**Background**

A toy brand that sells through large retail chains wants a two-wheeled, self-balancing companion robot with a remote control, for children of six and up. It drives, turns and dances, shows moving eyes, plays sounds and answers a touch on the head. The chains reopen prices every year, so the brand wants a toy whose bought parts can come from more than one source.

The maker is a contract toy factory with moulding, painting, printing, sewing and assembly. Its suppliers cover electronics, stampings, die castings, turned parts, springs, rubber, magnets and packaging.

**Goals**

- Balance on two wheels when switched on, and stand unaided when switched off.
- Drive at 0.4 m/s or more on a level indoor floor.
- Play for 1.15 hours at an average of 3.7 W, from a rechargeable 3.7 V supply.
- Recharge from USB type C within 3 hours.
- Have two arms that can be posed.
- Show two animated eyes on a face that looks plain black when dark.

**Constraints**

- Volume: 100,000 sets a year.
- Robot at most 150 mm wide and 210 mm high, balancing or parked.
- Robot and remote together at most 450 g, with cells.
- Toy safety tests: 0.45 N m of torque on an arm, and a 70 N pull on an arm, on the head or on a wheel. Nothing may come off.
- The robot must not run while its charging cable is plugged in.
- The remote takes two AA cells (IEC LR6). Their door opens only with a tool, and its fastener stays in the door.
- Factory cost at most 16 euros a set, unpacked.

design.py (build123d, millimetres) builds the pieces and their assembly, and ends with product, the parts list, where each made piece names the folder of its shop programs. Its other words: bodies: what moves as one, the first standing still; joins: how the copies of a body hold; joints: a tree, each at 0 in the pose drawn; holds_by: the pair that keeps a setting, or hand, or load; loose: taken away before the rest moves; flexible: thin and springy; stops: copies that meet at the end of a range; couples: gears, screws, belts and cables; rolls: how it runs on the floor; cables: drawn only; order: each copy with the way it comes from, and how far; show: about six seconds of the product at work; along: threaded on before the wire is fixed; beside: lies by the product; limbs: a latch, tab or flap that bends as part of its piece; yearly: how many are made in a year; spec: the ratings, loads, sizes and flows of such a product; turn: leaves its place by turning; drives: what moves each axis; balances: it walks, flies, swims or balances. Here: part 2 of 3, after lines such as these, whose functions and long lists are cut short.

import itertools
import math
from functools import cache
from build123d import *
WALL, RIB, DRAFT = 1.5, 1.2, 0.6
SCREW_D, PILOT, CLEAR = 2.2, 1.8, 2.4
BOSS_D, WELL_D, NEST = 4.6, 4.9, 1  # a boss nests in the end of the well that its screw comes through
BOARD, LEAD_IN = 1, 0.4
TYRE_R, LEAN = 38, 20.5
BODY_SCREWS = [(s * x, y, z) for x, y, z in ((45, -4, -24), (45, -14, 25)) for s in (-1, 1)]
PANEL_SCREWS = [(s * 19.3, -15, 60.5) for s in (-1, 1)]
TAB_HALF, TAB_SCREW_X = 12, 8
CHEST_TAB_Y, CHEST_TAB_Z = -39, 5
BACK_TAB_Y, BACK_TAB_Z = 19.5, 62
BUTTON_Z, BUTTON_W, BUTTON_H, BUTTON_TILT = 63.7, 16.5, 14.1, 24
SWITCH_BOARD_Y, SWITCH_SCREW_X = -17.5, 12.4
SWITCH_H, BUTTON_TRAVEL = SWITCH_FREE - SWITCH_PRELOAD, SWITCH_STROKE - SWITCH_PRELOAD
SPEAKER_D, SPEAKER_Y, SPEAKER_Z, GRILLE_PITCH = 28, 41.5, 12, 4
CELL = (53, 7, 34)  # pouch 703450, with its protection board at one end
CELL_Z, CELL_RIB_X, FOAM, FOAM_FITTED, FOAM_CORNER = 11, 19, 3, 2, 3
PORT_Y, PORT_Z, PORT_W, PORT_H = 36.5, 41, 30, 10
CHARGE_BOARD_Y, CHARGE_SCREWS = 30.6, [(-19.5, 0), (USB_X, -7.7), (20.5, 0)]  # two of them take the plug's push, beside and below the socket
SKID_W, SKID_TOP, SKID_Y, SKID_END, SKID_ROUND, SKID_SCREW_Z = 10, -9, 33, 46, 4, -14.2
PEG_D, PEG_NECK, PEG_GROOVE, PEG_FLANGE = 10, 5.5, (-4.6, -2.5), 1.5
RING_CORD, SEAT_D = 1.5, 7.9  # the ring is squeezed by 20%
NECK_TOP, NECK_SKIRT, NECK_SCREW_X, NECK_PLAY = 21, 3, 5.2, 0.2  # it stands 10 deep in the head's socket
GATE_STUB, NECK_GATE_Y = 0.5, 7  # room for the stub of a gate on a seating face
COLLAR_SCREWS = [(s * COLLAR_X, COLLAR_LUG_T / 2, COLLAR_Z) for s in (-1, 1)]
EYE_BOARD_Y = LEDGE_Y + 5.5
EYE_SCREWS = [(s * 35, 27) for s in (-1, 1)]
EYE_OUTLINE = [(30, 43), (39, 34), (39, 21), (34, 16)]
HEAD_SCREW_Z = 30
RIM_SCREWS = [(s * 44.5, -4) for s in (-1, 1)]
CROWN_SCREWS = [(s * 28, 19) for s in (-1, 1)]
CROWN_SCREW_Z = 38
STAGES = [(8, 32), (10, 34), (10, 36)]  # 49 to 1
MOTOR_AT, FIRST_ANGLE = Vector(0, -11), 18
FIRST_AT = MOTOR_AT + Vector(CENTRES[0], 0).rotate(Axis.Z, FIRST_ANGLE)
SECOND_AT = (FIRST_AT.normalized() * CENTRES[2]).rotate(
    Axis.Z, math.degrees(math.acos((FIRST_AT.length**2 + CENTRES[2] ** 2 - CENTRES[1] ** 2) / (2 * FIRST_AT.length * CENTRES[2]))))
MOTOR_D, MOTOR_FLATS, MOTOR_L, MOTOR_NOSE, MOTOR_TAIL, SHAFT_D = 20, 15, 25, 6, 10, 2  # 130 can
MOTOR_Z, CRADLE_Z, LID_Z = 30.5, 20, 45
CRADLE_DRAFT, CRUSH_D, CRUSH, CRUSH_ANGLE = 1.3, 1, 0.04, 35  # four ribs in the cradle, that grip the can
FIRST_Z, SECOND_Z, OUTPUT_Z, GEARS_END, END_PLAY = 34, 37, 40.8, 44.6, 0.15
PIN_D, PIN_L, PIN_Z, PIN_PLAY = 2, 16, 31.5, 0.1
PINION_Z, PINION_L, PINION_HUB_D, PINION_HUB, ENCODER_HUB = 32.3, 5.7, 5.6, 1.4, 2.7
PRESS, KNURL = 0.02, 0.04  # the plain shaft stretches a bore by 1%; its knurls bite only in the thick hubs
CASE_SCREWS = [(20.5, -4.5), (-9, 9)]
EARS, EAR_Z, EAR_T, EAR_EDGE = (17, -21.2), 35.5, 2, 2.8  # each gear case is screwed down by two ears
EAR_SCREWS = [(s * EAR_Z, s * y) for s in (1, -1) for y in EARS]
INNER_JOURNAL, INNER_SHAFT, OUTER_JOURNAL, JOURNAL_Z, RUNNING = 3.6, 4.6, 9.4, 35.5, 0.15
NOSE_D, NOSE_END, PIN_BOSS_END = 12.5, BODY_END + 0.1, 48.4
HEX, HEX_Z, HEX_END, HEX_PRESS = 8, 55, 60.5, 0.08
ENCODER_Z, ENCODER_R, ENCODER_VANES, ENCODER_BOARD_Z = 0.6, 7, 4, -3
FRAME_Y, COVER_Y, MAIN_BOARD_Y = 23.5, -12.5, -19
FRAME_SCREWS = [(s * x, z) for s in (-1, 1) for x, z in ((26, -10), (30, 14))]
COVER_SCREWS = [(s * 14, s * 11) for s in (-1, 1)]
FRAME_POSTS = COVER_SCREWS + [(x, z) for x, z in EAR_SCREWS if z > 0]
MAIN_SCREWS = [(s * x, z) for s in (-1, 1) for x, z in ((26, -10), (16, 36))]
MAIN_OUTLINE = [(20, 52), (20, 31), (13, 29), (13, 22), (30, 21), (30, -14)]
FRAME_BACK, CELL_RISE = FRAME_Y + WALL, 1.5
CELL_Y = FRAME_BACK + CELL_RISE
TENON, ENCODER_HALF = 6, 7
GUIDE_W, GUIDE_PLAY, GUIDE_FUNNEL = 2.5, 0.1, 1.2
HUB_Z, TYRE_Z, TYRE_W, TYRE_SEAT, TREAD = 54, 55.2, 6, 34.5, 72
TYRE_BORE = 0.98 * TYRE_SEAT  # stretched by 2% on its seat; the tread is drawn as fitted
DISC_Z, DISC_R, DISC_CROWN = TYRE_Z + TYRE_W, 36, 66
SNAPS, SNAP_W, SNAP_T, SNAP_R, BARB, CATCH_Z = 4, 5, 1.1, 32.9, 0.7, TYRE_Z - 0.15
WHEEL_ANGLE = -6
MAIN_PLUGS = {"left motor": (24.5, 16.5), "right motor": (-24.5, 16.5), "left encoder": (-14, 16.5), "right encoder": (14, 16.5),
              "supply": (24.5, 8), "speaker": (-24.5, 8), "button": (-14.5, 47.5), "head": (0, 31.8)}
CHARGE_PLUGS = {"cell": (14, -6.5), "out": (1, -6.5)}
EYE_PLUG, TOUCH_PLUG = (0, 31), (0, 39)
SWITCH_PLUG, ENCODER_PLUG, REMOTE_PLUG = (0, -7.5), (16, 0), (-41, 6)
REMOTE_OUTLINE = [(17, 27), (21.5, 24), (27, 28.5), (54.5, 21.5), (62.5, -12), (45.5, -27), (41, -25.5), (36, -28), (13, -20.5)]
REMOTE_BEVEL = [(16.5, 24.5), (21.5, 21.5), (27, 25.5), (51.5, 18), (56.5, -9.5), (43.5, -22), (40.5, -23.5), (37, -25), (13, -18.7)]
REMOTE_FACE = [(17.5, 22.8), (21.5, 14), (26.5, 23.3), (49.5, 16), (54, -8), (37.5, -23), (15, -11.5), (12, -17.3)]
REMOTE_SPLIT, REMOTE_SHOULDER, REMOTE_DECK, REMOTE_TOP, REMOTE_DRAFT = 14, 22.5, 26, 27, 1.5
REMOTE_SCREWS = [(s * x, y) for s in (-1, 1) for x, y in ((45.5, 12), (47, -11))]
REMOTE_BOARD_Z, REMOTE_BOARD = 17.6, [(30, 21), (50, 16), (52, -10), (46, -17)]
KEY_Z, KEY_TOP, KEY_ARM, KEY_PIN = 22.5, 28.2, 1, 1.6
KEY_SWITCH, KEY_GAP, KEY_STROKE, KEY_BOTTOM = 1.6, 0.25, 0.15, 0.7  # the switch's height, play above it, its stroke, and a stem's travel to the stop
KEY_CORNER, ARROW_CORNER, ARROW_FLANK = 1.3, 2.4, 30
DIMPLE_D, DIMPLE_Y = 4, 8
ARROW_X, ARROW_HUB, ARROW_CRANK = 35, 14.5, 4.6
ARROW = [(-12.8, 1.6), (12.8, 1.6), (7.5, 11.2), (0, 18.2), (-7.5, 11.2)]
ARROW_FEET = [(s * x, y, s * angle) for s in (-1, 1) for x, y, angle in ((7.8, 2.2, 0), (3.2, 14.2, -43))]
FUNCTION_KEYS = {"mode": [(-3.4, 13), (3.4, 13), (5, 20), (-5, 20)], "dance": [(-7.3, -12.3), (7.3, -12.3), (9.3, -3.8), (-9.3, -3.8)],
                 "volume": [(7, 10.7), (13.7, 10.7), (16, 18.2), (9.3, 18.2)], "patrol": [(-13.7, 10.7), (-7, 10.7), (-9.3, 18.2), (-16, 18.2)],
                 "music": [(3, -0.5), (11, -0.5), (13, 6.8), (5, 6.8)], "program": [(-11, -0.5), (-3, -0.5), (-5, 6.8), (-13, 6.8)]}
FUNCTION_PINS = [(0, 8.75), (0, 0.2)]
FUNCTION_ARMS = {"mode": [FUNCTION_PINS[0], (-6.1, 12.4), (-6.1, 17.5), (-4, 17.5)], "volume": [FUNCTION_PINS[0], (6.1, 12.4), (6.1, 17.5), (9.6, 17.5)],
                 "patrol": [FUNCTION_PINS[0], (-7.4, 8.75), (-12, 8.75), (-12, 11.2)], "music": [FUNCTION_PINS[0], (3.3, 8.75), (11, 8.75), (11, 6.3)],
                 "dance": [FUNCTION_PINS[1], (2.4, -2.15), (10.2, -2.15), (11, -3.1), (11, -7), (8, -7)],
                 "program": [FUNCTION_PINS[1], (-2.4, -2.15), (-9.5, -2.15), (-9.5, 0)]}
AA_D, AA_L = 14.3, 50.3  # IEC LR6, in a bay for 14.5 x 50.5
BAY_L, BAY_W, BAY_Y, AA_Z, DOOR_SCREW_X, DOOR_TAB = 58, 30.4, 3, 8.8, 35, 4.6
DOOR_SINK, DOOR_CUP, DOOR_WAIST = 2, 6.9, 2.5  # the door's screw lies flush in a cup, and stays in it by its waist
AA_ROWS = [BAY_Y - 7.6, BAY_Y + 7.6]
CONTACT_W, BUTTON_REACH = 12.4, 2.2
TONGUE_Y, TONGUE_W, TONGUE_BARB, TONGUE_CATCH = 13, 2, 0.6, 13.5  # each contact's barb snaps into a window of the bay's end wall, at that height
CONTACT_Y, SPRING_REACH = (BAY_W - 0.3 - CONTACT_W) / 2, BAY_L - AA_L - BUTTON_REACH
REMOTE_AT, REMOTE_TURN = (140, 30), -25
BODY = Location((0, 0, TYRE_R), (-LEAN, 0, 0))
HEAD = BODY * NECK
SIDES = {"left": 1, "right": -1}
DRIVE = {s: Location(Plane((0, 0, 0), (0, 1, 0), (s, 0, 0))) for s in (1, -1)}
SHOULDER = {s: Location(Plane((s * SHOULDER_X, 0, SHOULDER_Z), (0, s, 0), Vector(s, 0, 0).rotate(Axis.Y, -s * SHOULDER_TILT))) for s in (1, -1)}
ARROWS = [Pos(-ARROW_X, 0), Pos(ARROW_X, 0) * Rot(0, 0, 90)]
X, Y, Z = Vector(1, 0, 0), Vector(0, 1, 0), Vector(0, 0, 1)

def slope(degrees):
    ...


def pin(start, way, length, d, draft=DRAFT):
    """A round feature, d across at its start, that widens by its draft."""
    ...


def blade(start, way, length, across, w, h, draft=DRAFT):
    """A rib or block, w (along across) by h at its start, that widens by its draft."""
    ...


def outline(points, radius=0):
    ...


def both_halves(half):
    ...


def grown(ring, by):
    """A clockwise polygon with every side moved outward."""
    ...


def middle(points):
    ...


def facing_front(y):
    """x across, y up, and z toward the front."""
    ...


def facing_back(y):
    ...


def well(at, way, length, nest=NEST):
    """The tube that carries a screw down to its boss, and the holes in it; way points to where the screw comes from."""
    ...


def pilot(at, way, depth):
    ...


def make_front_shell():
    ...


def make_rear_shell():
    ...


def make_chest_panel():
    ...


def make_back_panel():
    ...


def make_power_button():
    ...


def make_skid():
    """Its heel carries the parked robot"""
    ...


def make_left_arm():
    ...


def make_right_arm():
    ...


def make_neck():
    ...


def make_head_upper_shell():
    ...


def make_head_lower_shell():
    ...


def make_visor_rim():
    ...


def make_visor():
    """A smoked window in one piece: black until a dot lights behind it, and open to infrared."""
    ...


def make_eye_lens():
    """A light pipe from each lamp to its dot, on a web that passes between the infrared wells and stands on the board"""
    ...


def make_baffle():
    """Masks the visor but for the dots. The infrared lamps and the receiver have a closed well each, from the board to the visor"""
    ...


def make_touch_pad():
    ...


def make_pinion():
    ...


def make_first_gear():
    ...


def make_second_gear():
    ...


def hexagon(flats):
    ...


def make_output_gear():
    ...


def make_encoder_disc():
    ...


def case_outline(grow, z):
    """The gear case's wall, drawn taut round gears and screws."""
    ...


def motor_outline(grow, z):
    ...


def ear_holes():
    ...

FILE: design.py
def make_gear_case():
    floor = MOTOR_Z + WALL
    cradle, can = motor_outline(1.55, floor), motor_outline(0.05 + (MOTOR_Z - CRADLE_Z) * slope(CRADLE_DRAFT), CRADLE_Z)
    pins = ((FIRST_AT, FIRST_Z), (SECOND_AT, SECOND_Z))
    grips = [MOTOR_AT + Vector(s * ((MOTOR_D + CRUSH_D) / 2 - CRUSH), 0, CRADLE_Z + 2.5).rotate(Axis.Z, k * CRUSH_ANGLE) for s in (-1, 1) for k in (-1, 1)]
    ears = blade((-EAR_T / 2, sum(EARS) / 2, EAR_Z + EAR_EDGE + 1), -Z, EAR_Z + EAR_EDGE + 1 - MOTOR_Z, X, EAR_T - 0.1, EARS[0] - EARS[1] + 2 * EAR_EDGE - 0.2, 0.7)
    with BuildPart() as case:
        extrude(case_outline(0, MOTOR_Z), LID_Z - MOTOR_Z, taper=DRAFT)
        add(ears.fillet(2, ears.edges().group_by(Axis.Z)[-1].filter_by(Axis.X)))
        extrude(case_outline(-WALL, LID_Z), floor - LID_Z, taper=DRAFT, mode=Mode.SUBTRACT)
        extrude(cradle, CRADLE_Z - floor, taper=CRADLE_DRAFT)
        extrude(can, MOTOR_Z - CRADLE_Z, taper=CRADLE_DRAFT, mode=Mode.SUBTRACT)
        add([pin(at, Z, MOTOR_Z - at.Z, CRUSH_D, 0) + pin(at, -Z, 1, CRUSH_D, -20) for at in grips])
        add([pin(at + Z * (z - END_PLAY), -Z, z - floor, 4.2) for at, z in pins] + [pin(Z * (JOURNAL_Z - END_PLAY), -Z, 4, 6.4)])
        add([pin((x, y, LID_Z), -Z, LID_Z - floor + 0.5, BOSS_D) for x, y in CASE_SCREWS])
        add([pin(at + Z * (PIN_Z - 0.1), Z, 8, PIN_D - 0.03, 0) for at, _ in pins], mode=Mode.SUBTRACT)
        add([pin(Z * (MOTOR_Z + 0.2), Z, 6, INNER_JOURNAL + RUNNING), pin(MOTOR_AT + Z * MOTOR_Z, Z, WALL, MOTOR_NOSE + 0.1, 0)], mode=Mode.SUBTRACT)
        add([pilot((x, y, LID_Z), -Z, 12) for x, y in CASE_SCREWS] + [pin(Z * MOTOR_Z, Z, 1, INNER_JOURNAL + RUNNING, 0)] + ear_holes(), mode=Mode.SUBTRACT)
    return case.part


def make_gear_lid():
    pins = ((FIRST_AT, OUTPUT_Z - 0.4), (SECOND_AT, GEARS_END))
    with BuildPart() as lid:
        extrude(case_outline(-0.15, LID_Z), WALL)
        with BuildSketch(Plane.XY.offset(LID_Z)):  # a register that sets it in the case
            add(case_outline(-WALL - 0.05, 0))
            with Locations(*CASE_SCREWS):
                Circle(BOSS_D / 2 + 0.2, mode=Mode.SUBTRACT)
        extrude(amount=END_PLAY + GEARS_END - LID_Z)
        add([pin(at + Z * (z + END_PLAY), Z, PIN_BOSS_END - z - END_PLAY, 4) for at, z in pins])
        add(pin(Z * NOSE_END, -Z, NOSE_END - LID_Z - 1, NOSE_D))
        add([pin(at + Z * (PIN_Z + PIN_L + 0.1), -Z, 9, PIN_D + 0.03, 0) for at, _ in pins], mode=Mode.SUBTRACT)
        add([pin(Z * HEX_Z, -Z, 12, OUTER_JOURNAL + RUNNING)] + [pin((x, y, LID_Z - 1), Z, 3, CLEAR, 0) for x, y in CASE_SCREWS], mode=Mode.SUBTRACT)
    return lid.part


def saddles(y):
    """Walls that stand on a plate at y, back both motors and keep them in their cradles, and the seats cut in them. Those of frame and cover bear on each other."""
    way, walls, seats = Y * (1 if y > 0 else -1), [], []
    can_end = MOTOR_Z - MOTOR_L
    for s in (-1, 1):
        for x, high, d in ((CRADLE_Z - 1.2, 10, MOTOR_D), (can_end - 0.85, 13.2, MOTOR_TAIL)):
            walls.append(blade((s * x, 0, s * MOTOR_AT.Y), way, abs(y) + 0.5, X, 1.1 if y > 0 else 1.3, high))
            seats.append(pin((s * x - 1.5, 0, s * MOTOR_AT.Y), X, 3, d + 0.3, 0))
    return walls, seats


def board_guides(y, high):
    """Pairs of ribs on a plate at y, that stand each encoder board upright. Their tips make a funnel."""
    way, ribs = Y * (1 if y > 0 else -1), []
    for s, side, edge in itertools.product((-1, 1), repeat=3):
        face = Vector(s * (ENCODER_BOARD_Z + BOARD / 2) + side * ((BOARD + GUIDE_PLAY) / 2 + high * slope(0.5)), y, s * MOTOR_AT.Y + edge * (ENCODER_HALF - 1)) - way * high
        rib = blade(face + X * side * GUIDE_W / 2, way, high + 0.5, X, GUIDE_W, 1, 0.5)
        ribs.append(rib.split(Plane(face + X * side * GUIDE_FUNNEL, z_dir=X * side * 2 + way), Keep.TOP))
    return ribs


def plate_holes():
    """Mortises for the encoder boards, and windows."""
    holes = [Face.make_rect(BOARD + 0.2, TENON + 0.3).moved(Pos(s * (ENCODER_BOARD_Z + BOARD / 2), s * MOTOR_AT.Y)) for s in (-1, 1)]
    return holes + [outline([(s * x, s * z) for x, z in ((8, -12), (17.5, -12), (17.5, -3), (8, -3))], 1.5) for s in (-1, 1)]


def make_drive_frame():
    """Carries the cover, the encoder boards and the gear cases' upper ears, and shuts the cell in its pocket."""
    walls, seats = saddles(FRAME_Y)
    with BuildPart() as frame:
        with BuildSketch(facing_front(FRAME_Y)):
            add(outline(both_halves([(39, 25), (39, 13), (32, 8), (32, -8.5), (24, -16.8), (10, -18.3)]), 1))
            add(plate_holes(), mode=Mode.SUBTRACT)
            with Locations(*FRAME_SCREWS):
                Circle(CLEAR / 2, mode=Mode.SUBTRACT)
        extrude(amount=-WALL)
        add(walls + board_guides(FRAME_Y, 13) + [blade((0, FRAME_Y - 4, z), Y, 4.5, X, 49, 1) for z in (0, 23.5)])
        add([blade((0, CELL_Y, z), -Y, CELL_RISE + 0.5, X, CELL[0] - 6, RIB) for z in (-1.5, 15.5, 22)])  # the cell lies on these
        add([pin((x, 0, z), Y, FRAME_Y + 0.5, BOSS_D) for x, z in FRAME_POSTS])
        add(seats + [pilot((x, 0, z), Y, 10) for x, z in FRAME_POSTS] + [pin((x, 11, z), Y, 15, 2.2) for x, z in FRAME_POSTS], mode=Mode.SUBTRACT)
    return frame.part


def make_drive_cover():
    """Closes the frame over the motors and encoder boards, and carries the main board."""
    walls, seats = saddles(COVER_Y)
    wells = [well((x, 0, z), -Y, -COVER_Y + NEST + 0.5) for x, z in COVER_SCREWS]
    front = COVER_Y - WALL
    with BuildPart() as cover:
        with BuildSketch(facing_front(COVER_Y)):
            add(outline(both_halves([(19.5, 39.5), (19.5, 32.5), (10, 29), (10, 18), (25, 18), (30, 12), (30, -12.5), (24, -18.3)]), 1))
            add(plate_holes(), mode=Mode.SUBTRACT)
        extrude(amount=WALL)
        add(walls + board_guides(COVER_Y, 5) + [tube for tube, _ in wells])
        add([blade((0, front - 2, z), Y, 2.5, X, 58, 1) for z in (-1.5, 1.5)] + [blade((x, front - 2, 19.5), Y, 2.5, X, 1, 36) for x in (-5.5, 5.5)])
        add([pin((x, MAIN_BOARD_Y, z), Y, front - MAIN_BOARD_Y + 0.5, BOSS_D) for x, z in MAIN_SCREWS])
        add([blade((s * 24.5, MAIN_BOARD_Y, 12.3), Y, front - MAIN_BOARD_Y + 0.5, X, 6, RIB) for s in (-1, 1)])  # behind the sockets
        add(seats + [hole for _, holes in wells for hole in holes] + [pilot((x, MAIN_BOARD_Y, z), Y, 7) for x, z in MAIN_SCREWS], mode=Mode.SUBTRACT)
    return cover.part


# ---------------------------------------------------------------- wheels


def make_wheel_hub():
    with BuildPart() as hub:
        add(pin(Z * HUB_Z, Z, TYRE_Z - HUB_Z, 2 * DISC_R, 0))
        add(pin(Z * DISC_Z, -Z, TYRE_W, 2 * TYRE_SEAT, 1.2))
        add(pin(Z * TYRE_Z, Z, TYRE_W, 2 * (SNAP_R + 0.2), 1.2), mode=Mode.SUBTRACT)
        add(pin(Z * (HEX_END + WALL), -Z, HEX_END + WALL - HUB_Z, OUTER_JOURNAL + 2 * WALL))
        add([blade(Vector(19.7, 0, TYRE_Z + 3.5).rotate(Axis.Z, a), -Z, 4, X.rotate(Axis.Z, a), 28.2, 1) for a in range(45, 360, 90)])
        with BuildSketch(Plane.XY.offset(HUB_Z)):
            with PolarLocations(SNAP_R + 1, SNAPS):
                Rectangle(7, SNAP_W + 0.6)
            with PolarLocations(18.5, SNAPS):
                Circle(8.5)
        extrude(amount=TYRE_Z - HUB_Z, mode=Mode.SUBTRACT)
        # Pressed onto the hexagon until it seats on its end, so that it turns without play
        add([hexagon(HEX - HEX_PRESS), pin(Z * (HEX_Z + 0.3), -Z, 2, OUTER_JOURNAL + 0.15), pin(Z * HUB_Z, Z, 10, CLEAR, 0)], mode=Mode.SUBTRACT)
        add(pin(Z * HEX_END, Z, GATE_STUB, HEX - 0.3, 0) - pin(Z * HEX_END, Z, GATE_STUB, BOSS_D - 0.4, 0), mode=Mode.SUBTRACT)
    return hub.part


def make_tyre():
    with BuildPart() as tyre:
        with BuildSketch(Plane.XZ) as section:
            with Locations((TYRE_BORE, TYRE_Z)):
                Rectangle(TYRE_R - TYRE_BORE, TYRE_W, align=(Align.MIN, Align.MIN))
            fillet(section.vertices().group_by(Axis.X)[-1], 1.2)
        revolve(axis=Axis.Z)
        with BuildSketch(Plane.XY.offset(TYRE_Z)):
            with PolarLocations(TYRE_R + 0.1, TREAD, start_angle=3.5):
                Circle(0.65)
        extrude(amount=TYRE_W, mode=Mode.SUBTRACT)
    return tyre.part


def make_wheel_disc():
    shoulder = (31, DISC_CROWN - 1.3)
    with BuildPart() as disc:
        with BuildSketch(Plane.XZ):
            with BuildLine():
                TangentArc((0, DISC_CROWN), shoulder, tangent=(1, 0))
                ThreePointArc(shoulder, (34.3, DISC_Z + 2.4), (DISC_R, DISC_Z + 0.6))
                Polyline((DISC_R, DISC_Z + 0.6), (DISC_R, DISC_Z), (SNAP_R - SNAP_T, DISC_Z), (shoulder[0] - 0.5, shoulder[1] - 1.3))
                TangentArc((0, DISC_CROWN - 1.3), (shoulder[0] - 0.5, shoulder[1] - 1.3), tangent=(1, 0))
                Line((0, DISC_CROWN - 1.3), (0, DISC_CROWN))
            make_face()
        revolve(axis=Axis.Z)
        hook = [(SNAP_R - SNAP_T, DISC_Z), (SNAP_R - SNAP_T + 0.15, HUB_Z - 0.3), (SNAP_R, HUB_Z - 0.3), (SNAP_R + BARB, CATCH_Z - 0.3), (SNAP_R + BARB, CATCH_Z - 0.05),
                (SNAP_R, CATCH_Z), (SNAP_R, DISC_Z)]
        for k in range(SNAPS):
            with BuildSketch(Plane.XZ.rotated((0, 0, 360 * k / SNAPS))):
                add(outline(hook))
            extrude(amount=SNAP_W / 2, both=True)
    return disc.part


# ---------------------------------------------------------------- boards and cut pieces


def bare_board(points, holes, radius=1):
    with BuildPart() as board:
        with BuildSketch():
            add(outline(points, radius))
            if holes:
                with Locations(*holes):
                    Circle(CLEAR / 2, mode=Mode.SUBTRACT)
        extrude(amount=BOARD)
    return board.part


def make_main_board():
    return bare_board(both_halves(MAIN_OUTLINE), MAIN_SCREWS)


def make_eye_board():
    return bare_board(both_halves(EYE_OUTLINE), EYE_SCREWS, 2)


def make_switch_board():
    return bare_board(both_halves([(15.6, 5), (15.6, -5), (9, -11)]), [(s * SWITCH_SCREW_X, 0) for s in (-1, 1)])


def make_charging_board():
    return bare_board(both_halves([(19, 10.7), (24, 5.7), (24, -10.7)]), CHARGE_SCREWS)


def make_encoder_board():
    """Its tenons stand in the frame and the cover."""
    back, front = FRAME_Y - 0.1, COVER_Y + 0.1
    upper = [(front - WALL, TENON / 2), (front, TENON / 2), (front, ENCODER_HALF), (back, ENCODER_HALF), (back, TENON / 2), (back + WALL, TENON / 2)]
    return bare_board(upper + [(x, -y) for x, y in upper[::-1]], [], 0.5)


def make_remote_board():
    return bare_board(both_halves(REMOTE_BOARD), REMOTE_SCREWS)


def make_cell_foam():
    with BuildPart() as foam:
        with BuildSketch():
            RectangleRounded(CELL[0] - 6, CELL[2] - 4, FOAM_CORNER)
        extrude(amount=FOAM)
    return foam.part


# ---------------------------------------------------------------- remote


def remote_body(levels, under):
    """A loft through (half outline, its growth, height)."""
    return Solid.make_loft([outline(grown(both_halves(half), grow - under), 0.6).outer_wire().moved(Pos(0, 0, z)) for half, grow, z in levels], ruled=True)


def remote_upper(under):
    lean = (REMOTE_SHOULDER - REMOTE_SPLIT) * slope(REMOTE_DRAFT)
    return remote_body([(REMOTE_OUTLINE, 0, REMOTE_SPLIT - bool(under)), (REMOTE_OUTLINE, -lean, REMOTE_SHOULDER - under * 0.6), (REMOTE_BEVEL, 0, REMOTE_DECK - under)], under)


def remote_lower(under):
    lean = (REMOTE_SPLIT - 2) * slope(REMOTE_DRAFT)
    return remote_body([(REMOTE_OUTLINE, -lean - 1.5 + under / 2, under), (REMOTE_OUTLINE, -lean, 2 + under / 2), (REMOTE_OUTLINE, 0, REMOTE_SPLIT + bool(under))], under)


def key_outline(points, grow, z):
    ring = grown(points[::-1], grow)
    face, arrow = outline(ring), points in ARROW_KEYS
    if arrow:  # its flanks are curved
        face = face.fillet_2d(ARROW_FLANK + grow, [face.vertices().sort_by_distance(ring[k])[0] for k in (0, 2)])
    corners = [face.vertices().sort_by_distance(at)[0] for k, at in enumerate(ring) if not arrow or k not in (0, 2)]
    return face.fillet_2d(max((ARROW_CORNER if arrow else KEY_CORNER) + grow, 0.5), corners).moved(Pos(0, 0, z))


ARROW_KEYS = [ARROW, [(-x, -y) for x, y in ARROW]]
ARROW_PINS = [(s * ARROW_HUB, s * ARROW_CRANK) for s in (-1, 1)]
KEY_SETS = [(place, ARROW_KEYS, ARROW_PINS) for place in ARROWS] + [(Pos(), list(FUNCTION_KEYS.values()), FUNCTION_PINS)]
KEY_STEMS = [tuple((place * Pos(*middle(key))).position)[:2] for place, keys, _ in KEY_SETS for key in keys]


def make_remote_top():
    face = both_halves(REMOTE_FACE)
    board_top, ceiling = REMOTE_BOARD_Z + BOARD, REMOTE_TOP - WALL
    pins = [(place * Pos(*at)).position for place, _, ats in KEY_SETS for at in ats]
    with BuildPart() as shell:
        add(remote_upper(0))
        extrude(outline(face, 0.8).moved(Pos(0, 0, REMOTE_DECK)), REMOTE_TOP - REMOTE_DECK)
        add(remote_upper(WALL), mode=Mode.SUBTRACT)
        extrude(outline(grown(face, -1.3), 0.4).moved(Pos(0, 0, ceiling)), -1.5, mode=Mode.SUBTRACT)
        extrude(outline(both_halves([(8, 24), (4.8, 11.5)]), 1).moved(Pos(0, 0, REMOTE_TOP)), -0.4, mode=Mode.SUBTRACT)
        add(pin((0, DIMPLE_Y, REMOTE_TOP - 0.3), Z, 0.5, DIMPLE_D - 0.6, 45), mode=Mode.SUBTRACT)
        add([pin((x, y, board_top), Z, ceiling - board_top + 0.5, BOSS_D) for x, y in REMOTE_SCREWS])
        add([pin(at + Z * (KEY_Z + KEY_ARM), Z, 3, 2.8) for at in pins] + [pin(at + Z * (KEY_Z - 0.8), Z, 2, KEY_PIN, 0) for at in pins])
        add([pilot((x, y, board_top), Z, ceiling - board_top) for x, y in REMOTE_SCREWS], mode=Mode.SUBTRACT)
        extrude([place * key_outline(key, 0.3, KEY_Z) for place, keys, _ in KEY_SETS for key in keys], 6, mode=Mode.SUBTRACT)
    return shell.part


def keys_on_arms(keys, arms, hubs, feet=()):
    """Hollow key caps, each with a stem, on long thin arms that spring back. The hubs sit on pins, between top shell and board."""
    foot = REMOTE_BOARD_Z + BOARD
    with BuildPart() as frame:
        with BuildSketch(Plane.XY.offset(KEY_Z)):
            for a, b in [leg for arm in arms for leg in zip(arm, arm[1:])]:
                with Locations(middle([a, b])):
                    SlotCenterToCenter(math.dist(a, b), 1.3, rotation=math.degrees(math.atan2(b[1] - a[1], b[0] - a[0])))
        extrude(amount=KEY_ARM)
        add([pin((x, y, foot), Z, KEY_Z + KEY_ARM - foot, KEY_PIN + 2 * RIB) for x, y in hubs])
        add([pin((x, y, KEY_Z + KEY_ARM), -Z, KEY_Z + KEY_ARM - foot, KEY_PIN + 0.15) for x, y in hubs], mode=Mode.SUBTRACT)
        for key in keys:
            loft([key_outline(key, 0, KEY_Z), key_outline(key, -0.1, KEY_TOP)], ruled=True)
            loft([key_outline(key, -RIB, KEY_Z), key_outline(key, -RIB - 0.1, KEY_TOP - RIB)], ruled=True, mode=Mode.SUBTRACT)
            stem = foot + KEY_SWITCH + KEY_GAP
            add(pin((*middle(key), stem), Z, KEY_TOP - stem - 0.5, 1.8))
        for x, y, angle in feet:  # the further out a foot, the further it dips
            along = X.rotate(Axis.Z, angle)
            gap = KEY_BOTTOM * max((abs(y) + 1.5 * abs(along.Y) + 0.5 * along.X) / middle(ARROW)[1], 1)
            add(blade((x, y, foot + gap), Z, KEY_Z - foot - gap + 0.2, along, 3, 1))
    return frame.part


def make_arrow_keys():
    """A rocker on a torsion bar. Its feet meet the board after the switch has closed, and before the bar is overstrained."""
    bar = [ARROW_PINS[0], (-ARROW_HUB, 0), (ARROW_HUB, 0), ARROW_PINS[1]]
    return keys_on_arms(ARROW_KEYS, [bar, [(0, -2), (0, 2)]], ARROW_PINS, [(k * x, k * y, angle) for x, y, angle in ARROW_FEET for k in (-1, 1)])


def make_function_keys():
    return keys_on_arms(FUNCTION_KEYS.values(), [*FUNCTION_ARMS.values(), FUNCTION_PINS], FUNCTION_PINS)


def door_outline(grow):
    x, y = BAY_L / 2 + grow, BAY_W / 2 + 1.3 + grow
    ear = DOOR_SCREW_X + 3.5 + grow
    upper = [(-x, y), (x + 1.3, y), (x + 1.3, 4 + grow), (ear, 4 + grow)]
    return outline(upper + [(x, -y) for x, y in upper[::-1]], 1).moved(Pos(0, BAY_Y))


def barb_windows():
    """Notches in the bay's end walls, open to the board. The contacts' barbs rest on their sills."""
    return [blade((s * (BAY_L / 2 + 1), BAY_Y + k * TONGUE_Y, TONGUE_CATCH - 0.15), Z, 5, X, 2, TONGUE_W + 0.6, 3) for s in (-1, 1) for k in (-1, 1)]


def make_remote_back():
    """With the bay for two AA cells"""
    wells = [well((x, y, REMOTE_BOARD_Z), -Z, REMOTE_BOARD_Z - 0.5, 0) for x, y in REMOTE_SCREWS]
    floor, seat = REMOTE_BOARD_Z - 1.3, Vector(DOOR_SCREW_X, BAY_Y, DOOR_SINK + RIB)
    with BuildPart() as shell:
        add(remote_lower(0))
        add(remote_lower(WALL), mode=Mode.SUBTRACT)
        extrude(door_outline(1.4).moved(Pos(0, 0, 1)), 2)
        add([blade((0, BAY_Y, REMOTE_BOARD_Z), -Z, REMOTE_BOARD_Z - 1, X, BAY_L + 2.4, BAY_W + 2.4)] + [tube for tube, _ in wells])
        add([pin(seat + Z * 7.5, -Z, 7, BOSS_D), pin(seat + Z * RIB, -Z, 2, DOOR_CUP + 0.4 + 2 * RIB)])
        extrude(door_outline(0.2), WALL, mode=Mode.SUBTRACT)
        add(blade((0, BAY_Y, floor), -Z, floor, X, BAY_L, BAY_W), mode=Mode.SUBTRACT)
        # Lips that the contacts slide behind
        add([blade((s * (BAY_L / 2 - 1.7), BAY_Y + k * (BAY_W / 2 - 0.6), WALL + 0.2), Z, floor - WALL, X, 1, 2.4) for s in (-1, 1) for k in (-1, 1)])
        add([blade((1.7 - BAY_L / 2, BAY_Y, 6), Z, floor - 5.8, X, 1, DOOR_TAB + 3)])
        add([hole for _, holes in wells for hole in holes] + [pilot(seat, Z, 9), pin(seat, -Z, 2, DOOR_CUP + 0.4)], mode=Mode.SUBTRACT)
        add(blade((-BAY_L / 2 - 2, BAY_Y, WALL), Z, REMOTE_BOARD_Z, X, 5, DOOR_TAB + 0.4), mode=Mode.SUBTRACT)  # for the door's tab and the leads
        add(barb_windows(), mode=Mode.SUBTRACT)
    return shell.part


def make_battery_door():
    with BuildPart() as door:
        extrude(door_outline(0), WALL)
        with BuildSketch(Plane.XZ.offset(-BAY_Y)):
            add(outline([(x - BAY_L / 2, z) for x, z in ((4.5, WALL), (2.4, 3.8), (-2.2, 3.8), (-2.2, WALL + 0.15), (0, WALL + 0.15), (0, WALL))]))
        extrude(amount=DOOR_TAB / 2, both=True)
        head = Vector(DOOR_SCREW_X, BAY_Y, DOOR_SINK)
        add(pin(head + Z * RIB, -Z, 2, DOOR_CUP))
        add([pin(head, -Z, DOOR_SINK, WELL_D - 0.3), pin(head, Z, RIB, PILOT, 0)], mode=Mode.SUBTRACT)
    return door.part


# ---------------------------------------------------------------- bought parts


def make_screw(length):
    with BuildPart() as screw:
        with BuildSketch(Plane.XZ):
            Polygon((0, -length), (0.2, -length), (SCREW_D / 2, 1.76 - length), (SCREW_D / 2, 0), (2.1, 0), (2.1, 1.06), (1.4, 1.83), (0, 1.83), align=None)
        revolve(axis=Axis.Z)
        with BuildSketch(Plane.XY.offset(1.83)):
            Rectangle(2, 0.5)
            Rectangle(0.5, 2)
        extrude(amount=-1, mode=Mode.SUBTRACT)
    return screw.part


def make_door_screw():
    with BuildPart() as screw:
        add(make_screw(8))
        add(pin((0, 0, 0), -Z, DOOR_WAIST, 3, 0) - pin((0, 0, 0), -Z, DOOR_WAIST, PILOT - 0.2, 0), mode=Mode.SUBTRACT)
    return screw.part


def make_gear_pin():
    with BuildPart() as dowel:
        Cylinder(PIN_D / 2, PIN_L, align=(Align.CENTER, Align.CENTER, Align.MIN))
        chamfer(dowel.edges().filter_by(GeomType.CIRCLE), 0.2)
    return dowel.part


def make_motor():
    with BuildPart() as motor:
        with BuildSketch():
            Circle(MOTOR_D / 2)
            Rectangle(MOTOR_D, MOTOR_FLATS, mode=Mode.INTERSECT)
        extrude(amount=-MOTOR_L)
        add([pin((0, 0, 0), Z, 1.6, MOTOR_NOSE, 0), pin(-Z * MOTOR_L, -Z, 2, MOTOR_TAIL, 0)])
        add(pin(Z * 2, -Z, MOTOR_L + 5, SHAFT_D + 0.06, 0), mode=Mode.SUBTRACT)
    return motor.part


def make_motor_shaft():
    with BuildPart() as shaft:
        add(pin(Z * 9.5, -Z, 9.5 + MOTOR_Z - ENCODER_Z, SHAFT_D, 0))
        chamfer(shaft.edges().filter_by(GeomType.CIRCLE), 0.2)
        for z, length in ((PINION_Z, PINION_HUB), (ENCODER_Z, ENCODER_HUB)):  # straight knurls
            with BuildSketch(Plane.XY.offset(z + 0.2 - MOTOR_Z)):
                with PolarLocations((SHAFT_D + KNURL) / 2 - 0.1, 12):
                    Circle(0.1)
            extrude(amount=length - 0.3)
    return shaft.part


def make_cell():
    with BuildPart() as cell:
        Box(*CELL)
        fillet(cell.edges().filter_by(Axis.X), 1.5)
    return cell.part


def make_speaker():
    with BuildPart() as speaker:
        with BuildSketch(Plane.XZ):
            r = SPEAKER_D / 2
            Polygon((0, -0.8), (r - 2, -1.2), (r - 1.5, 0), (r, 0), (r, -2), (7, -3), (7, -4.8), (0, -4.8), align=None)
        revolve(axis=Axis.Z)
    return speaker.part


def make_friction_ring():
    with BuildPart() as ring:
        Torus((PEG_NECK + RING_CORD) / 2, RING_CORD / 2)
    return ring.part


def make_tact_switch():
    with BuildPart() as switch:
        Box(6, 6, 3.5, align=(Align.CENTER, Align.CENTER, Align.MIN))
        add(pin(Z * (2 - BUTTON_TRAVEL), Z, 3, 3.6, 0), mode=Mode.SUBTRACT)
    return switch.part


def make_switch_plunger():
    with BuildPart() as plunger:
        add(pin(Z * 2, Z, SWITCH_H - 2, 3.5, 0))
    return plunger.part


def make_aa_cell():
    with BuildPart() as cell:
        add([pin((0, 0, 0), Z, AA_L - 1.2, AA_D, 0), pin(Z * (AA_L - 1.2), Z, 1.2, 5.1, 0)])
        chamfer(cell.edges().filter_by(GeomType.CIRCLE).group_by(SortBy.RADIUS)[-1], 0.4)
    return cell.part


def battery_contact(width, tips, tongues):
    """A plate against the bay's end wall, with a button or a conical spring for each cell, and barbs on lanced tongues."""
    catch = TONGUE_CATCH - AA_Z
    with BuildPart() as contact:
        Box(width, 14.4, 0.9, align=(Align.CENTER, Align.CENTER, Align.MIN))
        for x, reach in tips:
            with Locations((x, 0, 0.9)):
                Cone(3.5, 2, reach - 0.9, align=(Align.CENTER, Align.CENTER, Align.MIN))
        for x in tongues:
            with Locations((x, catch - 8, 0)):
                Box(TONGUE_W + 0.6, 11, 0.9, align=(Align.CENTER, Align.MIN, Align.MIN), mode=Mode.SUBTRACT)
            with BuildSketch(Plane.YZ.offset(x)):
                add(outline([(catch - 8, 0), (catch, 0), (catch, -TONGUE_BARB), (catch + 2.4, 0), (catch + 2.4, 0.3), (catch - 8, 0.3)]))
            extrude(amount=TONGUE_W / 2, both=True)
    return contact.part


def make_plus_contact():
    return battery_contact(CONTACT_W, [(AA_ROWS[1] - BAY_Y - CONTACT_Y, BUTTON_REACH)], [TONGUE_Y - CONTACT_Y])


def make_minus_contact():
    return battery_contact(CONTACT_W, [(AA_ROWS[0] - BAY_Y + CONTACT_Y, SPRING_REACH)], [CONTACT_Y - TONGUE_Y])


def make_bridge_contact():
    return battery_contact(BAY_W - 0.3, [(BAY_Y - AA_ROWS[0], BUTTON_REACH), (BAY_Y - AA_ROWS[1], SPRING_REACH)], [-TONGUE_Y, TONGUE_Y])


# ---------------------------------------------------------------- places


def toward(at, way):
    """A screw's place: its head's face at that point, its shank along the way."""
    return Location(Plane(Vector(at), z_dir=-way))


def meshed(angle, teeth, at, other_teeth, other_at):
    """The angle at which a gear stands in mesh with one at that angle."""
    line = math.degrees(math.atan2((other_at - at).Y, (other_at - at).X))
    return line + 180 + 180 / other_teeth - (angle - line) * teeth / other_teeth


SECOND_TURN = meshed(WHEEL_ANGLE, STAGES[2][1], Vector(), STAGES[2][0], SECOND_AT)
FIRST_TURN = meshed(SECOND_TURN, STAGES[1][1], SECOND_AT, STAGES[1][0], FIRST_AT)
PINION_TURN = meshed(FIRST_TURN, STAGES[0][1], FIRST_AT, STAGES[0][0], MOTOR_AT)
DRIVES = [BODY * DRIVE[s] for s in (1, -1)]
WHEELS = [drive * Rot(0, 0, WHEEL_ANGLE) for drive in DRIVES]
MAIN_BOARD_AT = BODY * Location(facing_front(MAIN_BOARD_Y))
EYE_BOARD_AT = HEAD * Location(facing_front(EYE_BOARD_Y + BOARD))
SWITCH_BOARD_AT = BODY * Pos(0, 0, BUTTON_Z) * Location(facing_front(SWITCH_BOARD_Y + BOARD))
CHARGE_BOARD_AT = BODY * Pos(0, 0, PORT_Z) * Location(facing_back(CHARGE_BOARD_Y - BOARD))
ENCODERS_AT = [drive * Pos(MOTOR_AT + Z * ENCODER_BOARD_Z) for drive in DRIVES]
REMOTE_FOOT = min(v.Y for v in outline(both_halves(REMOTE_OUTLINE), 0.6).outer_wire().positions([k / 4000 for k in range(4000)]))
REMOTE = Pos(*REMOTE_AT) * Rot(0, 0, REMOTE_TURN) * Rot(90 - REMOTE_DRAFT, 0, 0) * Pos(0, -REMOTE_FOOT, -REMOTE_SPLIT)

LONG_SCREWS = {
    "case": [drive * toward((x, y, LID_Z + WALL), -Z) for drive in DRIVES for x, y in CASE_SCREWS],
    "frame": [BODY * toward((x, FRAME_Y, z), Y) for x, z in FRAME_SCREWS],
    "ear": [BODY * toward((x, -EAR_T, z), Y) for x, z in EAR_SCREWS],
    "cover": [BODY * toward((x, -WALL, z), Y) for x, z in COVER_SCREWS],
    "chest": [BODY * toward((s * TAB_SCREW_X, CHEST_TAB_Y + WALL, CHEST_TAB_Z), -Y) for s in (-1, 1)],
    "back": [BODY * toward((s * TAB_SCREW_X, BACK_TAB_Y - WALL, BACK_TAB_Z), Y) for s in (-1, 1)],
    "skid": [BODY * toward((0, SKID_Y - WALL, SKID_SCREW_Z), Y)],
    "body": [BODY * toward((x, y + WALL, z), -Y) for x, y, z in BODY_SCREWS + PANEL_SCREWS + COLLAR_SCREWS],
    "neck": [HEAD * toward((s * NECK_SCREW_X, 0, NECK_TOP + WALL), -Z) for s in (-1, 1)],
    "head": [HEAD * toward((x, y, z - WALL), Z) for screws, z in ((RIM_SCREWS, HEAD_SCREW_Z), (CROWN_SCREWS, CROWN_SCREW_Z)) for x, y in screws],
    "wheel": [wheel * toward((0, 0, HEX_END + WALL), -Z) for wheel in WHEELS],
    "remote": [REMOTE * toward((x, y, REMOTE_BOARD_Z - WALL), Z) for x, y in REMOTE_SCREWS],
}
SHORT_SCREWS = {
    "main": [MAIN_BOARD_AT * toward((x, y, BOARD), -Z) for x, y in MAIN_SCREWS],
    "eye": [EYE_BOARD_AT * toward((x, y, 0), Z) for x, y in EYE_SCREWS],
    "switch": [SWITCH_BOARD_AT * toward((s * SWITCH_SCREW_X, 0, 0), Z) for s in (-1, 1)],
    "charge": [CHARGE_BOARD_AT * toward((x, y, 0), Z) for x, y in CHARGE_SCREWS],
}

if __name__ == "__main__":
    case, lid, motor, shaft, pinion, gear_pin = make_gear_case(), make_gear_lid(), make_motor(), make_motor_shaft(), make_pinion(), make_gear_pin()
    first, second, output, encoder_disc, encoder_board = make_first_gear(), make_second_gear(), make_output_gear(), make_encoder_disc(), make_encoder_board()
    hub, tyre, disc, ring, arrow_keys, aa_cell = make_wheel_hub(), make_tyre(), make_wheel_disc(), make_friction_ring(), make_arrow_keys(), make_aa_cell()
    screw, board_screw = make_screw(8), make_screw(6.5)
    left_end, right_end = (REMOTE * Location(Plane((s * BAY_L / 2, BAY_Y, AA_Z), -Y * s, -X * s)) for s in (-1, 1))
    assembly = Compound(children=[
        BODY * make_rear_shell(),  # Rear shell-1
        BODY * make_front_shell(),  # Front shell-1
        BODY * make_chest_panel(),  # Chest panel-1
        BODY * make_back_panel(),  # Back panel-1
        BODY * make_skid(),  # Skid-1
        BODY * make_power_button(),  # Power button-1
        SWITCH_BOARD_AT * make_switch_board(),  # Switch board-1
        SWITCH_BOARD_AT * Pos(0, 0, BOARD) * make_tact_switch(),  # Tact switch-1
        SWITCH_BOARD_AT * Pos(0, 0, BOARD) * make_switch_plunger(),  # Switch plunger-1
        CHARGE_BOARD_AT * make_charging_board(),  # Charging board-1
        BODY * Pos(0, 0, SPEAKER_Z) * Location(facing_back(SPEAKER_Y)) * make_speaker(),  # Speaker-1
        BODY * Pos(0, CELL_Y + CELL[1] / 2, CELL_Z) * make_cell(),  # Lithium cell-1
        BODY * Pos(0, 0, CELL_Z) * Location(facing_back(CELL_Y + CELL[1])) * make_cell_foam(),  # Cell foam-1
        BODY * make_drive_frame(),  # Drive frame-1
        BODY * make_drive_cover(),  # Drive cover-1
        MAIN_BOARD_AT * make_main_board(),  # Main board-1
        *[drive * case for drive in DRIVES],  # Gear case
        *[drive * lid for drive in DRIVES],  # Gear lid
        *[drive * Pos(at + Z * PIN_Z) * gear_pin for drive in DRIVES for at in (FIRST_AT, SECOND_AT)],  # Gear pin
        *[drive * Pos(MOTOR_AT + Z * MOTOR_Z) * motor for drive in DRIVES],  # Motor
        *[drive * Pos(MOTOR_AT + Z * MOTOR_Z) * shaft for drive in DRIVES],  # Motor shaft
        *[drive * Pos(MOTOR_AT + Z * PINION_Z) * Rot(0, 0, PINION_TURN) * pinion for drive in DRIVES],  # Pinion
        *[drive * Pos(FIRST_AT + Z * FIRST_Z) * Rot(0, 0, FIRST_TURN) * first for drive in DRIVES],  # First gear
        *[drive * Pos(SECOND_AT + Z * SECOND_Z) * Rot(0, 0, SECOND_TURN) * second for drive in DRIVES],  # Second gear
        *[wheel * output for wheel in WHEELS],  # Output gear
        *[drive * Pos(MOTOR_AT + Z * ENCODER_Z) * encoder_disc for drive in DRIVES],  # Encoder disc
        *[place * encoder_board for place in ENCODERS_AT],  # Encoder board
        *[wheel * hub for wheel in WHEELS],  # Wheel hub
        *[wheel * tyre for wheel in WHEELS],  # Tyre
        *[wheel * disc for wheel in WHEELS],  # Wheel disc
        BODY * SHOULDER[1] * make_left_arm(),  # Left arm-1
        BODY * SHOULDER[-1] * make_right_arm(),  # Right arm-1
        *[BODY * SHOULDER[s] * Pos(0, 0, sum(PEG_GROOVE) / 2) * ring for s in (1, -1)],  # Friction ring
        HEAD * make_neck(),  # Neck-1
        HEAD * make_head_lower_shell(),  # Head lower shell-1
        HEAD * make_head_upper_shell(),  # Head upper shell-1
        HEAD * make_visor_rim(),  # Visor rim-1
        HEAD * make_visor(),  # Visor-1
        HEAD * make_eye_lens(),  # Eye lens-1
        HEAD * make_baffle(),  # Baffle-1
        EYE_BOARD_AT * make_eye_board(),  # Eye board-1
        HEAD * make_touch_pad(),  # Touch pad-1
        REMOTE * make_remote_top(),  # Remote top-1
        REMOTE * make_remote_back(),  # Remote back-1
        REMOTE * make_battery_door(),  # Battery door-1
        REMOTE * toward((DOOR_SCREW_X, BAY_Y, DOOR_SINK), Z) * make_door_screw(),  # Door screw-1
        *[REMOTE * place * arrow_keys for place in ARROWS],  # Arrow keys
        REMOTE * make_function_keys(),  # Function keys-1
        REMOTE * Pos(0, 0, REMOTE_BOARD_Z) * make_remote_board(),  # Remote board-1
        left_end * Pos(CONTACT_Y, 0) * make_plus_contact(),  # Plus contact-1
        left_end * Pos(-CONTACT_Y, 0) * make_minus_contact(),  # Minus contact-1
        right_end * make_bridge_contact(),  # Bridge contact-1
        *[REMOTE * Location(Plane((s * (SPRING_REACH - BAY_L / 2), y, AA_Z), z_dir=X * s)) * aa_cell for s, y in zip((1, -1), AA_ROWS)],  # AA cell
        *[place * screw for places in LONG_SCREWS.values() for place in places],  # Screw
        *[place * board_screw for places in SHORT_SCREWS.values() for place in places],  # Board screw
    ])


# ---------------------------------------------------------------- the product


def point(place, *at):
    return (place * Pos(*at)).position


def heading(place, way):
    return point(place, way) - place.position


def lead(d, colours, points, on="body"):
    """Cores of those colours, side by side through the points. They leave the first and meet the last square to its terminal."""
    ways = [(points[min(k + 1, len(points) - 1)] - points[max(k - 1, 0)]).normalized() for k in range(len(points))]
    colours, across = colours.split(), [X]
    for way in ways[::-1]:
        across.insert(0, (across[0] - way * across[0].dot(way)).normalized())
    r = d / 2 / math.sin(math.pi / len(colours)) if len(colours) > 1 else 0
    return [{"d": d, "finish": f"{colour} plastic",
             "through": [[on, list(p + side.rotate(Axis((0, 0, 0), way), 360 * k / len(colours)) * r), list(way)] for p, way, side in zip(points, ways, across)]}
            for k, colour in enumerate(colours)]


def path(place, *points):
    return [point(place, *p) for p in points]


def to_main(plug, x, z):
    """Past the main board's edge at x, z, and round in a half circle into that socket."""
    start, end, front = Vector(x, MAIN_BOARD_Y - 6, z), Vector(MAIN_PLUGS[plug][0], MAIN_BOARD_Y - 6, MAIN_PLUGS[plug][1]), -Y
    turn = [(start + end) / 2 + (start - end) / 2 * math.cos(k * math.pi / 4) + front * (start - end).length / 2 * math.sin(k * math.pi / 4) for k in range(5)]
    return path(BODY, (x, MAIN_BOARD_Y, z), *turn, end + Y * (6 - BOARD))


def screws(use):
    name, table = ("Screw", LONG_SCREWS) if use in LONG_SCREWS else ("Board screw", SHORT_SCREWS)
    uses = [key for key, places in table.items() for _ in places]
    return [f"{name}-{k + 1}" for k, key in enumerate(uses) if key == use]


def put(copies, way=None, travel=40):
    step = {"put": [copies] if isinstance(copies, str) else copies}
    return step if way is None else {**step, "from": list(way), "travel": travel}


FORWARD, UP = heading(BODY, -Y), heading(BODY, Z)
FACING, CROWN = heading(HEAD, -Y), heading(HEAD, Z)
KEY_WAY = heading(REMOTE, Z)


def drive_steps(n, side):
    out = X * SIDES[side]
    motor = [put([f"Motor-{n}", f"Motor shaft-{n}"]), put(f"Pinion-{n}", out, 15), put(f"Encoder disc-{n}", -out, 15)]
    return [{"group": f"{side} motor", "steps": motor},
            {"group": f"{side} drive", "steps": [
                put(f"Gear case-{n}"), put([f"Gear pin-{2 * n - 1}", f"Gear pin-{2 * n}"], out, 25), put(f"First gear-{n}", out, 25), put(f"Second gear-{n}", out, 25),
                put(f"Output gear-{n}", out, 25), put(f"Gear lid-{n}", out, 30), put(screws("case")[2 * n - 2:2 * n], out, 25), put(f"@{side} motor", -out, 25)]}]


def wheel_steps(n, side):
    out = X * SIDES[side]
    return [{"group": f"{side} wheel", "steps": [put(f"Wheel hub-{n}"), put(f"Tyre-{n}", out, 15)]},
            put(f"@{side} wheel", out, 20), put(screws("wheel")[n - 1], out, 20), put(f"Wheel disc-{n}", out, 20)]


def hinge(name, moves, place, axis, **more):
    return {"name": name, "type": "hinge", "on": "body", "moves": moves, "at": list(place.position), "axis": list(axis), **more}


def key_limb(name, copy, place, key, root, *arm):
    """A key dips until its switch has closed."""
    reach, cap = Vector(middle(key)) - Vector(root), key_outline(key, 0.1, 0).bounding_box()
    xs, ys = zip(tuple(cap.min)[:2], tuple(cap.max)[:2], *([root] if arm else []), *[(x + k * 0.75, y + k * 0.75) for x, y in arm for k in (-1, 1)])
    return {"name": name, "of": copy, "box": [[min(xs), min(ys), REMOTE_BOARD_Z], [max(xs), max(ys), KEY_TOP + 1]],
            "at": list(point(REMOTE * place, *root, KEY_Z + KEY_ARM / 2)), "axis": list(heading(REMOTE * place, Z.cross(reach).normalized())),
            "range": [0, math.degrees((KEY_GAP + KEY_STROKE) / reach.length)]}


def moulded(folder, material="ABS", finish="white plastic"):
    return {"folder": folder, "material": material, "finish": finish}


def board(folder, mask="green"):
    return {"folder": folder, "material": "FR4", "finish": f"{mask} plastic"}


GREY, DARK_GREY, NATURAL = "#8a8992 plastic", "#4a4a50 plastic", "#efeadc plastic"
MOTOR = "brushed DC motor 130, 3 to 6 V, 7800 rpm and 2.2 mN m at stall on 3.7 V, with rear shaft, knurled ends and 100 nF suppression capacitor"
SWITCH = "tactile switch 6 x 6 x 5, 50 mA, with a silicone return dome and 1 mm of travel"
NUMBERED = list(enumerate(SIDES, 1))
PAIR, QUAD = "red black", "red black blue yellow"
TRIP = 160

# Supply rails
#   USB 5 V, 0.6 A: socket on the charging board, through a resettable fuse to the TP4056 charger. While it is plugged in, the cell's output is off.
#   Cell 3.7 V, 1,300 mAh, with its protection and thermistor: cell lead to the charging board, MOSFET of the slide switch, supply lead to the main board.
#     Their JST XH plugs bear 3 A. The peak is 2.6 A: two motors at 0.9, the regulator at 0.3 and the amplifier at 0.5.
#   3.3 V, 0.3 A: regulator on the main board, for controller, radio, inertial sensor, sound memory, encoders and eye board. Under that peak it sags to 2.9 V:
#     all chips run on 2.7, and the controller, which reads the cell, lights the eyes for a larger share of the time.
#     The chest button latches it on, and a second press or a low cell lets it go; the robot then draws under 10 microamperes.
#   Remote 3 V, 20 mA: two AA cells, by a plugged lead to the remote board.
# Loads and inputs
#   Motors: a bridge of the DRV8411 each, limited to 0.9 A, through a resettable fuse and the motor lead. They brake by shorting; there is no other brake.
#   Encoders: interrupt inputs, by the encoder leads. Speaker: the amplifier, by the speaker lead. Chest button: the latch and an input, by the button lead.
#   Eyes (four shift registers), infrared lamps, receiver and touch pad: the eye board, by the head lead through the neck. The slide switch cuts all but the charger.
CABLES = [
    *lead(1, PAIR, path(BODY, (7, 0, -3.5), (7, 0, 2), (7.5, -4, 14), (10, -7, 22.5), (18, -11.5, 26.5)) + to_main("left motor", 22, 26.5)),
    *lead(1, PAIR, path(BODY, (-7, 0, 18.5), (-7.5, 0, 21), (-12, -3.5, 26), (-19, -11, 26.8)) + to_main("right motor", -22, 26.5)),
    *lead(0.7, QUAD, path(BODY, (-3, 16, -11), (-5, 16, -10.6), (-9, 15.5, -5), (-10, 15, 5), (-11, 14.5, 18), (-13, 8, 27), (-15, -3, 29), (-15.5, -12, 26.5))
         + to_main("left encoder", -15.5, 25.5)),
    *lead(0.7, QUAD, path(BODY, (3, 16, 11), (5, 16, 11.4), (9, 15, 17), (12, 9, 26), (14.5, -2, 29), (15.5, -12, 26.5)) + to_main("right encoder", 15.5, 25.5)),
    *lead(0.8, "yellow white", path(BODY, (3, 38.9, 22), (3.5, 37.8, 23.5), (7, 36.7, 28.8), (14, 34.2, 31.6), (21.5, 33.6, 31.5), (27.5, 28, 31), (22, 17, 40), (-5, 10, 40), (-24, 0, 31), (-27.5, -8, 27))
         + to_main("speaker", -27, 25)),
    *lead(1.3, "red white black", path(BODY, (-CELL[0] / 2, CELL_Y + 3, 21), (-29, 29.3, 22), (-31, 28, 26), (-30, 24, 30.5), (-25, 18, 33), (-19, 15, 34.5), (-14.5, 17.5, 34.5))
         + path(CHARGE_BOARD_AT, (*CHARGE_PLUGS["cell"], -8), (*CHARGE_PLUGS["cell"], 0))),
    *lead(1.3, PAIR, path(CHARGE_BOARD_AT, (*CHARGE_PLUGS["out"], 0), (*CHARGE_PLUGS["out"], -8)) + path(BODY, (3, 15.5, 34.5), (19, 6, 32), (26, -8, 27.5)) + to_main("supply", 27, 25)),
    *lead(0.7, "white black", path(BODY, (0, -16.5, 56.2), (-0.3, -14.5, 56.2), (-5, -10.5, 55), (-16, -10, 51), (-22, -13.5, 49.5)) + to_main("button", -23, 49)),
    *lead(0.7, QUAD + " green orange white black", path(EYE_BOARD_AT, (*EYE_PLUG, 0), (*EYE_PLUG, -7)) + path(HEAD, (0, -9, 32.5), (0, -2.5, 30), (0, 0, 24), (0, 0, 17), (0, 0, 10), (0, 0, 0))
         + path(BODY, (2, 0, 70), (14, -3, 53), (22, -10, 38)) + to_main("head", 23, 35)),
    # The next three are long enough to be plugged in while the crown, or the remote's keypad, lies beside its place
    *lead(0.8, "black", path(EYE_BOARD_AT, (*TOUCH_PLUG, 0), (*TOUCH_PLUG, -6))
         + path(HEAD, (-6, -10, 40), (-16, 2, 42), (-14, 16, 44), (0, 21, 45), (14, 15, 47), (13, 4, 50), (5, 0, 54), (4, 0, 58), (4, 0, 61.6))),
    *[lead(0.7, colour, path(REMOTE, (-28.6, BAY_Y + s * 2.6, 11), (-29.5, BAY_Y + s * 1.6, 11), (-33, BAY_Y + s * 1.2, 11))
           + path(REMOTE * Pos(0, 0, s * 0.5), (-36, 0, 9), (-36, -8, 6), (-38.5, -14, 5), (-41.5, -9, 5), (-45, -3, 5), (-52, 0, 5), (-51, 5, 5), (-45, 5.5, 5.5))
           + path(REMOTE * Pos(REMOTE_PLUG[0] + s * 0.75, REMOTE_PLUG[1]), (0, 0, 9), (0, 0, REMOTE_BOARD_Z)), "remote")[0] for s, colour in zip((1, -1), PAIR.split())],
]

product = {
    "name": "Rockie two-wheeled self-balancing companion robot toy with remote",
    "yearly": 100000,
    "pieces": {
        "Front shell": moulded("front_shell", finish=GREY), "Rear shell": moulded("rear_shell", finish=GREY),
        "Chest panel": moulded("chest_panel"), "Back panel": moulded("back_panel"), "Power button": moulded("power_button"),
        "Skid": moulded("skid", "acetal (POM)", DARK_GREY), "Neck": moulded("neck", finish="#66656c plastic"),
        "Left arm": moulded("left_arm"), "Right arm": moulded("right_arm"),
        "Head upper shell": moulded("head_upper_shell"), "Head lower shell": moulded("head_lower_shell"), "Visor rim": moulded("visor_rim"),
        "Visor": moulded("visor", "PC", "#050507 clear"), "Eye lens": moulded("eye_lens", "PC", "#70e2ff plastic"), "Baffle": moulded("baffle", finish="#050507 plastic"),
        # For the encoders' infrared, the discs are pigmented opaque white, and the saddles behind their slots carbon black
        "Drive frame": moulded("drive_frame", finish="black plastic"), "Drive cover": moulded("drive_cover", finish="black plastic"),
        "Encoder disc": moulded("encoder_disc", "acetal (POM)"),
        "Gear case": moulded("gear_case", finish=NATURAL), "Gear lid": moulded("gear_lid", finish=NATURAL),
        **{name: moulded(name.lower().replace(" ", "_"), "acetal (POM)", NATURAL) for name in ("Pinion", "First gear", "Second gear", "Output gear")},
        "Wheel hub": moulded("wheel_hub"), "Wheel disc": moulded("wheel_disc"), "Tyre": moulded("tyre", "TPE", "#38393b plastic"),
        **{name: board(name.lower().replace(" ", "_")) for name in ("Main board", "Switch board", "Charging board", "Encoder board", "Remote board")},
        "Eye board": board("eye_board", "black"),
        "Cell foam": {"folder": "cell_foam", "material": "foam", "finish": "black foam"},
        "Remote top": moulded("remote_top"), "Remote back": moulded("remote_back"), "Battery door": moulded("battery_door"),
        "Arrow keys": moulded("arrow_keys"), "Function keys": moulded("function_keys"),
        "Motor": {"bought": MOTOR, "finish": "zinc steel", "grams": 15}, "Motor shaft": {"bought": MOTOR, "finish": "steel", "grams": 1},
        "Lithium cell": {"bought": "lithium polymer battery 703450, 3.7 V 1.3 Ah, with protection board and thermistor", "finish": "aluminium", "grams": 24},
        "Speaker": {"bought": "speaker 28 mm, 8 ohm 1 W", "finish": "black plastic", "grams": 4},
        "Tact switch": {"bought": SWITCH, "finish": "black plastic", "grams": 0.2}, "Switch plunger": {"bought": SWITCH, "finish": "black plastic", "grams": 0.05},
        "Touch pad": {"bought": "self-adhesive copper foil 30 x 16", "finish": "copper", "material": "copper", "grams": 0.3, "flexible": True},
        "Friction ring": {"bought": "ORING 5.5x1.5"}, "Gear pin": {"bought": "ISO2338 2x16"}, "AA cell": {"bought": "CELL AA"},
        "Plus contact": {"bought": "AA battery contact plate with button and snap tongue, nickel-plated spring steel", "finish": "nickel", "grams": 0.4},
        "Minus contact": {"bought": "AA battery contact plate with conical spring 8 mm free and snap tongue, nickel-plated spring steel", "finish": "nickel", "grams": 0.6},
        "Bridge contact": {"bought": "AA twin battery contact plate with button, conical spring 8 mm free and two snap tongues, nickel-plated spring steel", "finish": "nickel", "grams": 1},
        "Screw": {"bought": "TAPPING 2.2x8"}, "Board screw": {"bought": "TAPPING 2.2x6.5"},
        "Door screw": {"bought": "captive tapping screw 2.2 x 8 with waisted shank, cross recess", "finish": "zinc steel", "grams": 0.35,
                       "threads": [{"male": True, "d": SCREW_D, "pitch": -0.99, "from": [0, 0, -DOOR_WAIST], "to": [0, 0, -8]}]},
    },
    "bodies": {
        "body": ["Rear shell-1"],
        **{f"{side} wheel": [f"Output gear-{n}", f"Wheel hub-{n}", f"Tyre-{n}", f"Wheel disc-{n}", screws("wheel")[n - 1]] for n, side in NUMBERED},
        **{f"{side} second gear": [f"Second gear-{n}"] for n, side in NUMBERED},
        **{f"{side} first gear": [f"First gear-{n}"] for n, side in NUMBERED},
        **{f"{side} rotor": [f"Motor shaft-{n}", f"Pinion-{n}", f"Encoder disc-{n}"] for n, side in NUMBERED},
        **{f"{side} arm": [f"{side.title()} arm-1", f"Friction ring-{n}"] for n, side in NUMBERED},
        "button": ["Power button-1", "Switch plunger-1"],
        "remote": ["Remote back-1", "Remote top-1", "Battery door-1", "Arrow keys-1", "Arrow keys-2", "Function keys-1", "Remote board-1",
                   "Plus contact-1", "Minus contact-1", "Bridge contact-1", "AA cell-1", "AA cell-2", "Door screw-1", *screws("remote")],
    },
    "joins": [
        *[[f"{piece}-{n}", f"Motor shaft-{n}", "press"] for n in (1, 2) for piece in ("Pinion", "Encoder disc")],
        *[[f"Gear pin-{k + 1}", f"Gear case-{k // 2 + 1}", "press"] for k in range(4)],  # a light push fit: what keeps them is the lid's blind bore
        *[[f"Motor-{n}", f"Gear case-{n}", "press"] for n in (1, 2)], *[[f"Wheel hub-{n}", f"Output gear-{n}", "press"] for n in (1, 2)],
        *[[f"Tyre-{n}", f"Wheel hub-{n}", "press"] for n in (1, 2)],  # stretched on, between the hub's flange and the disc
        *[[f"Wheel disc-{n}", f"Wheel hub-{n}", "snap"] for n in (1, 2)], ["Speaker-1", "Rear shell-1", "glue"],
        ["Touch pad-1", "Head upper shell-1", "glue"], ["Cell foam-1", "Lithium cell-1", "glue"], ["Visor-1", "Baffle-1", "glue"],  # all three by adhesive film
        ["Tact switch-1", "Switch board-1", "solder"], *[[f"{name} contact-1", "Remote back-1", "snap"] for name in ("Plus", "Minus", "Bridge")],
    ],
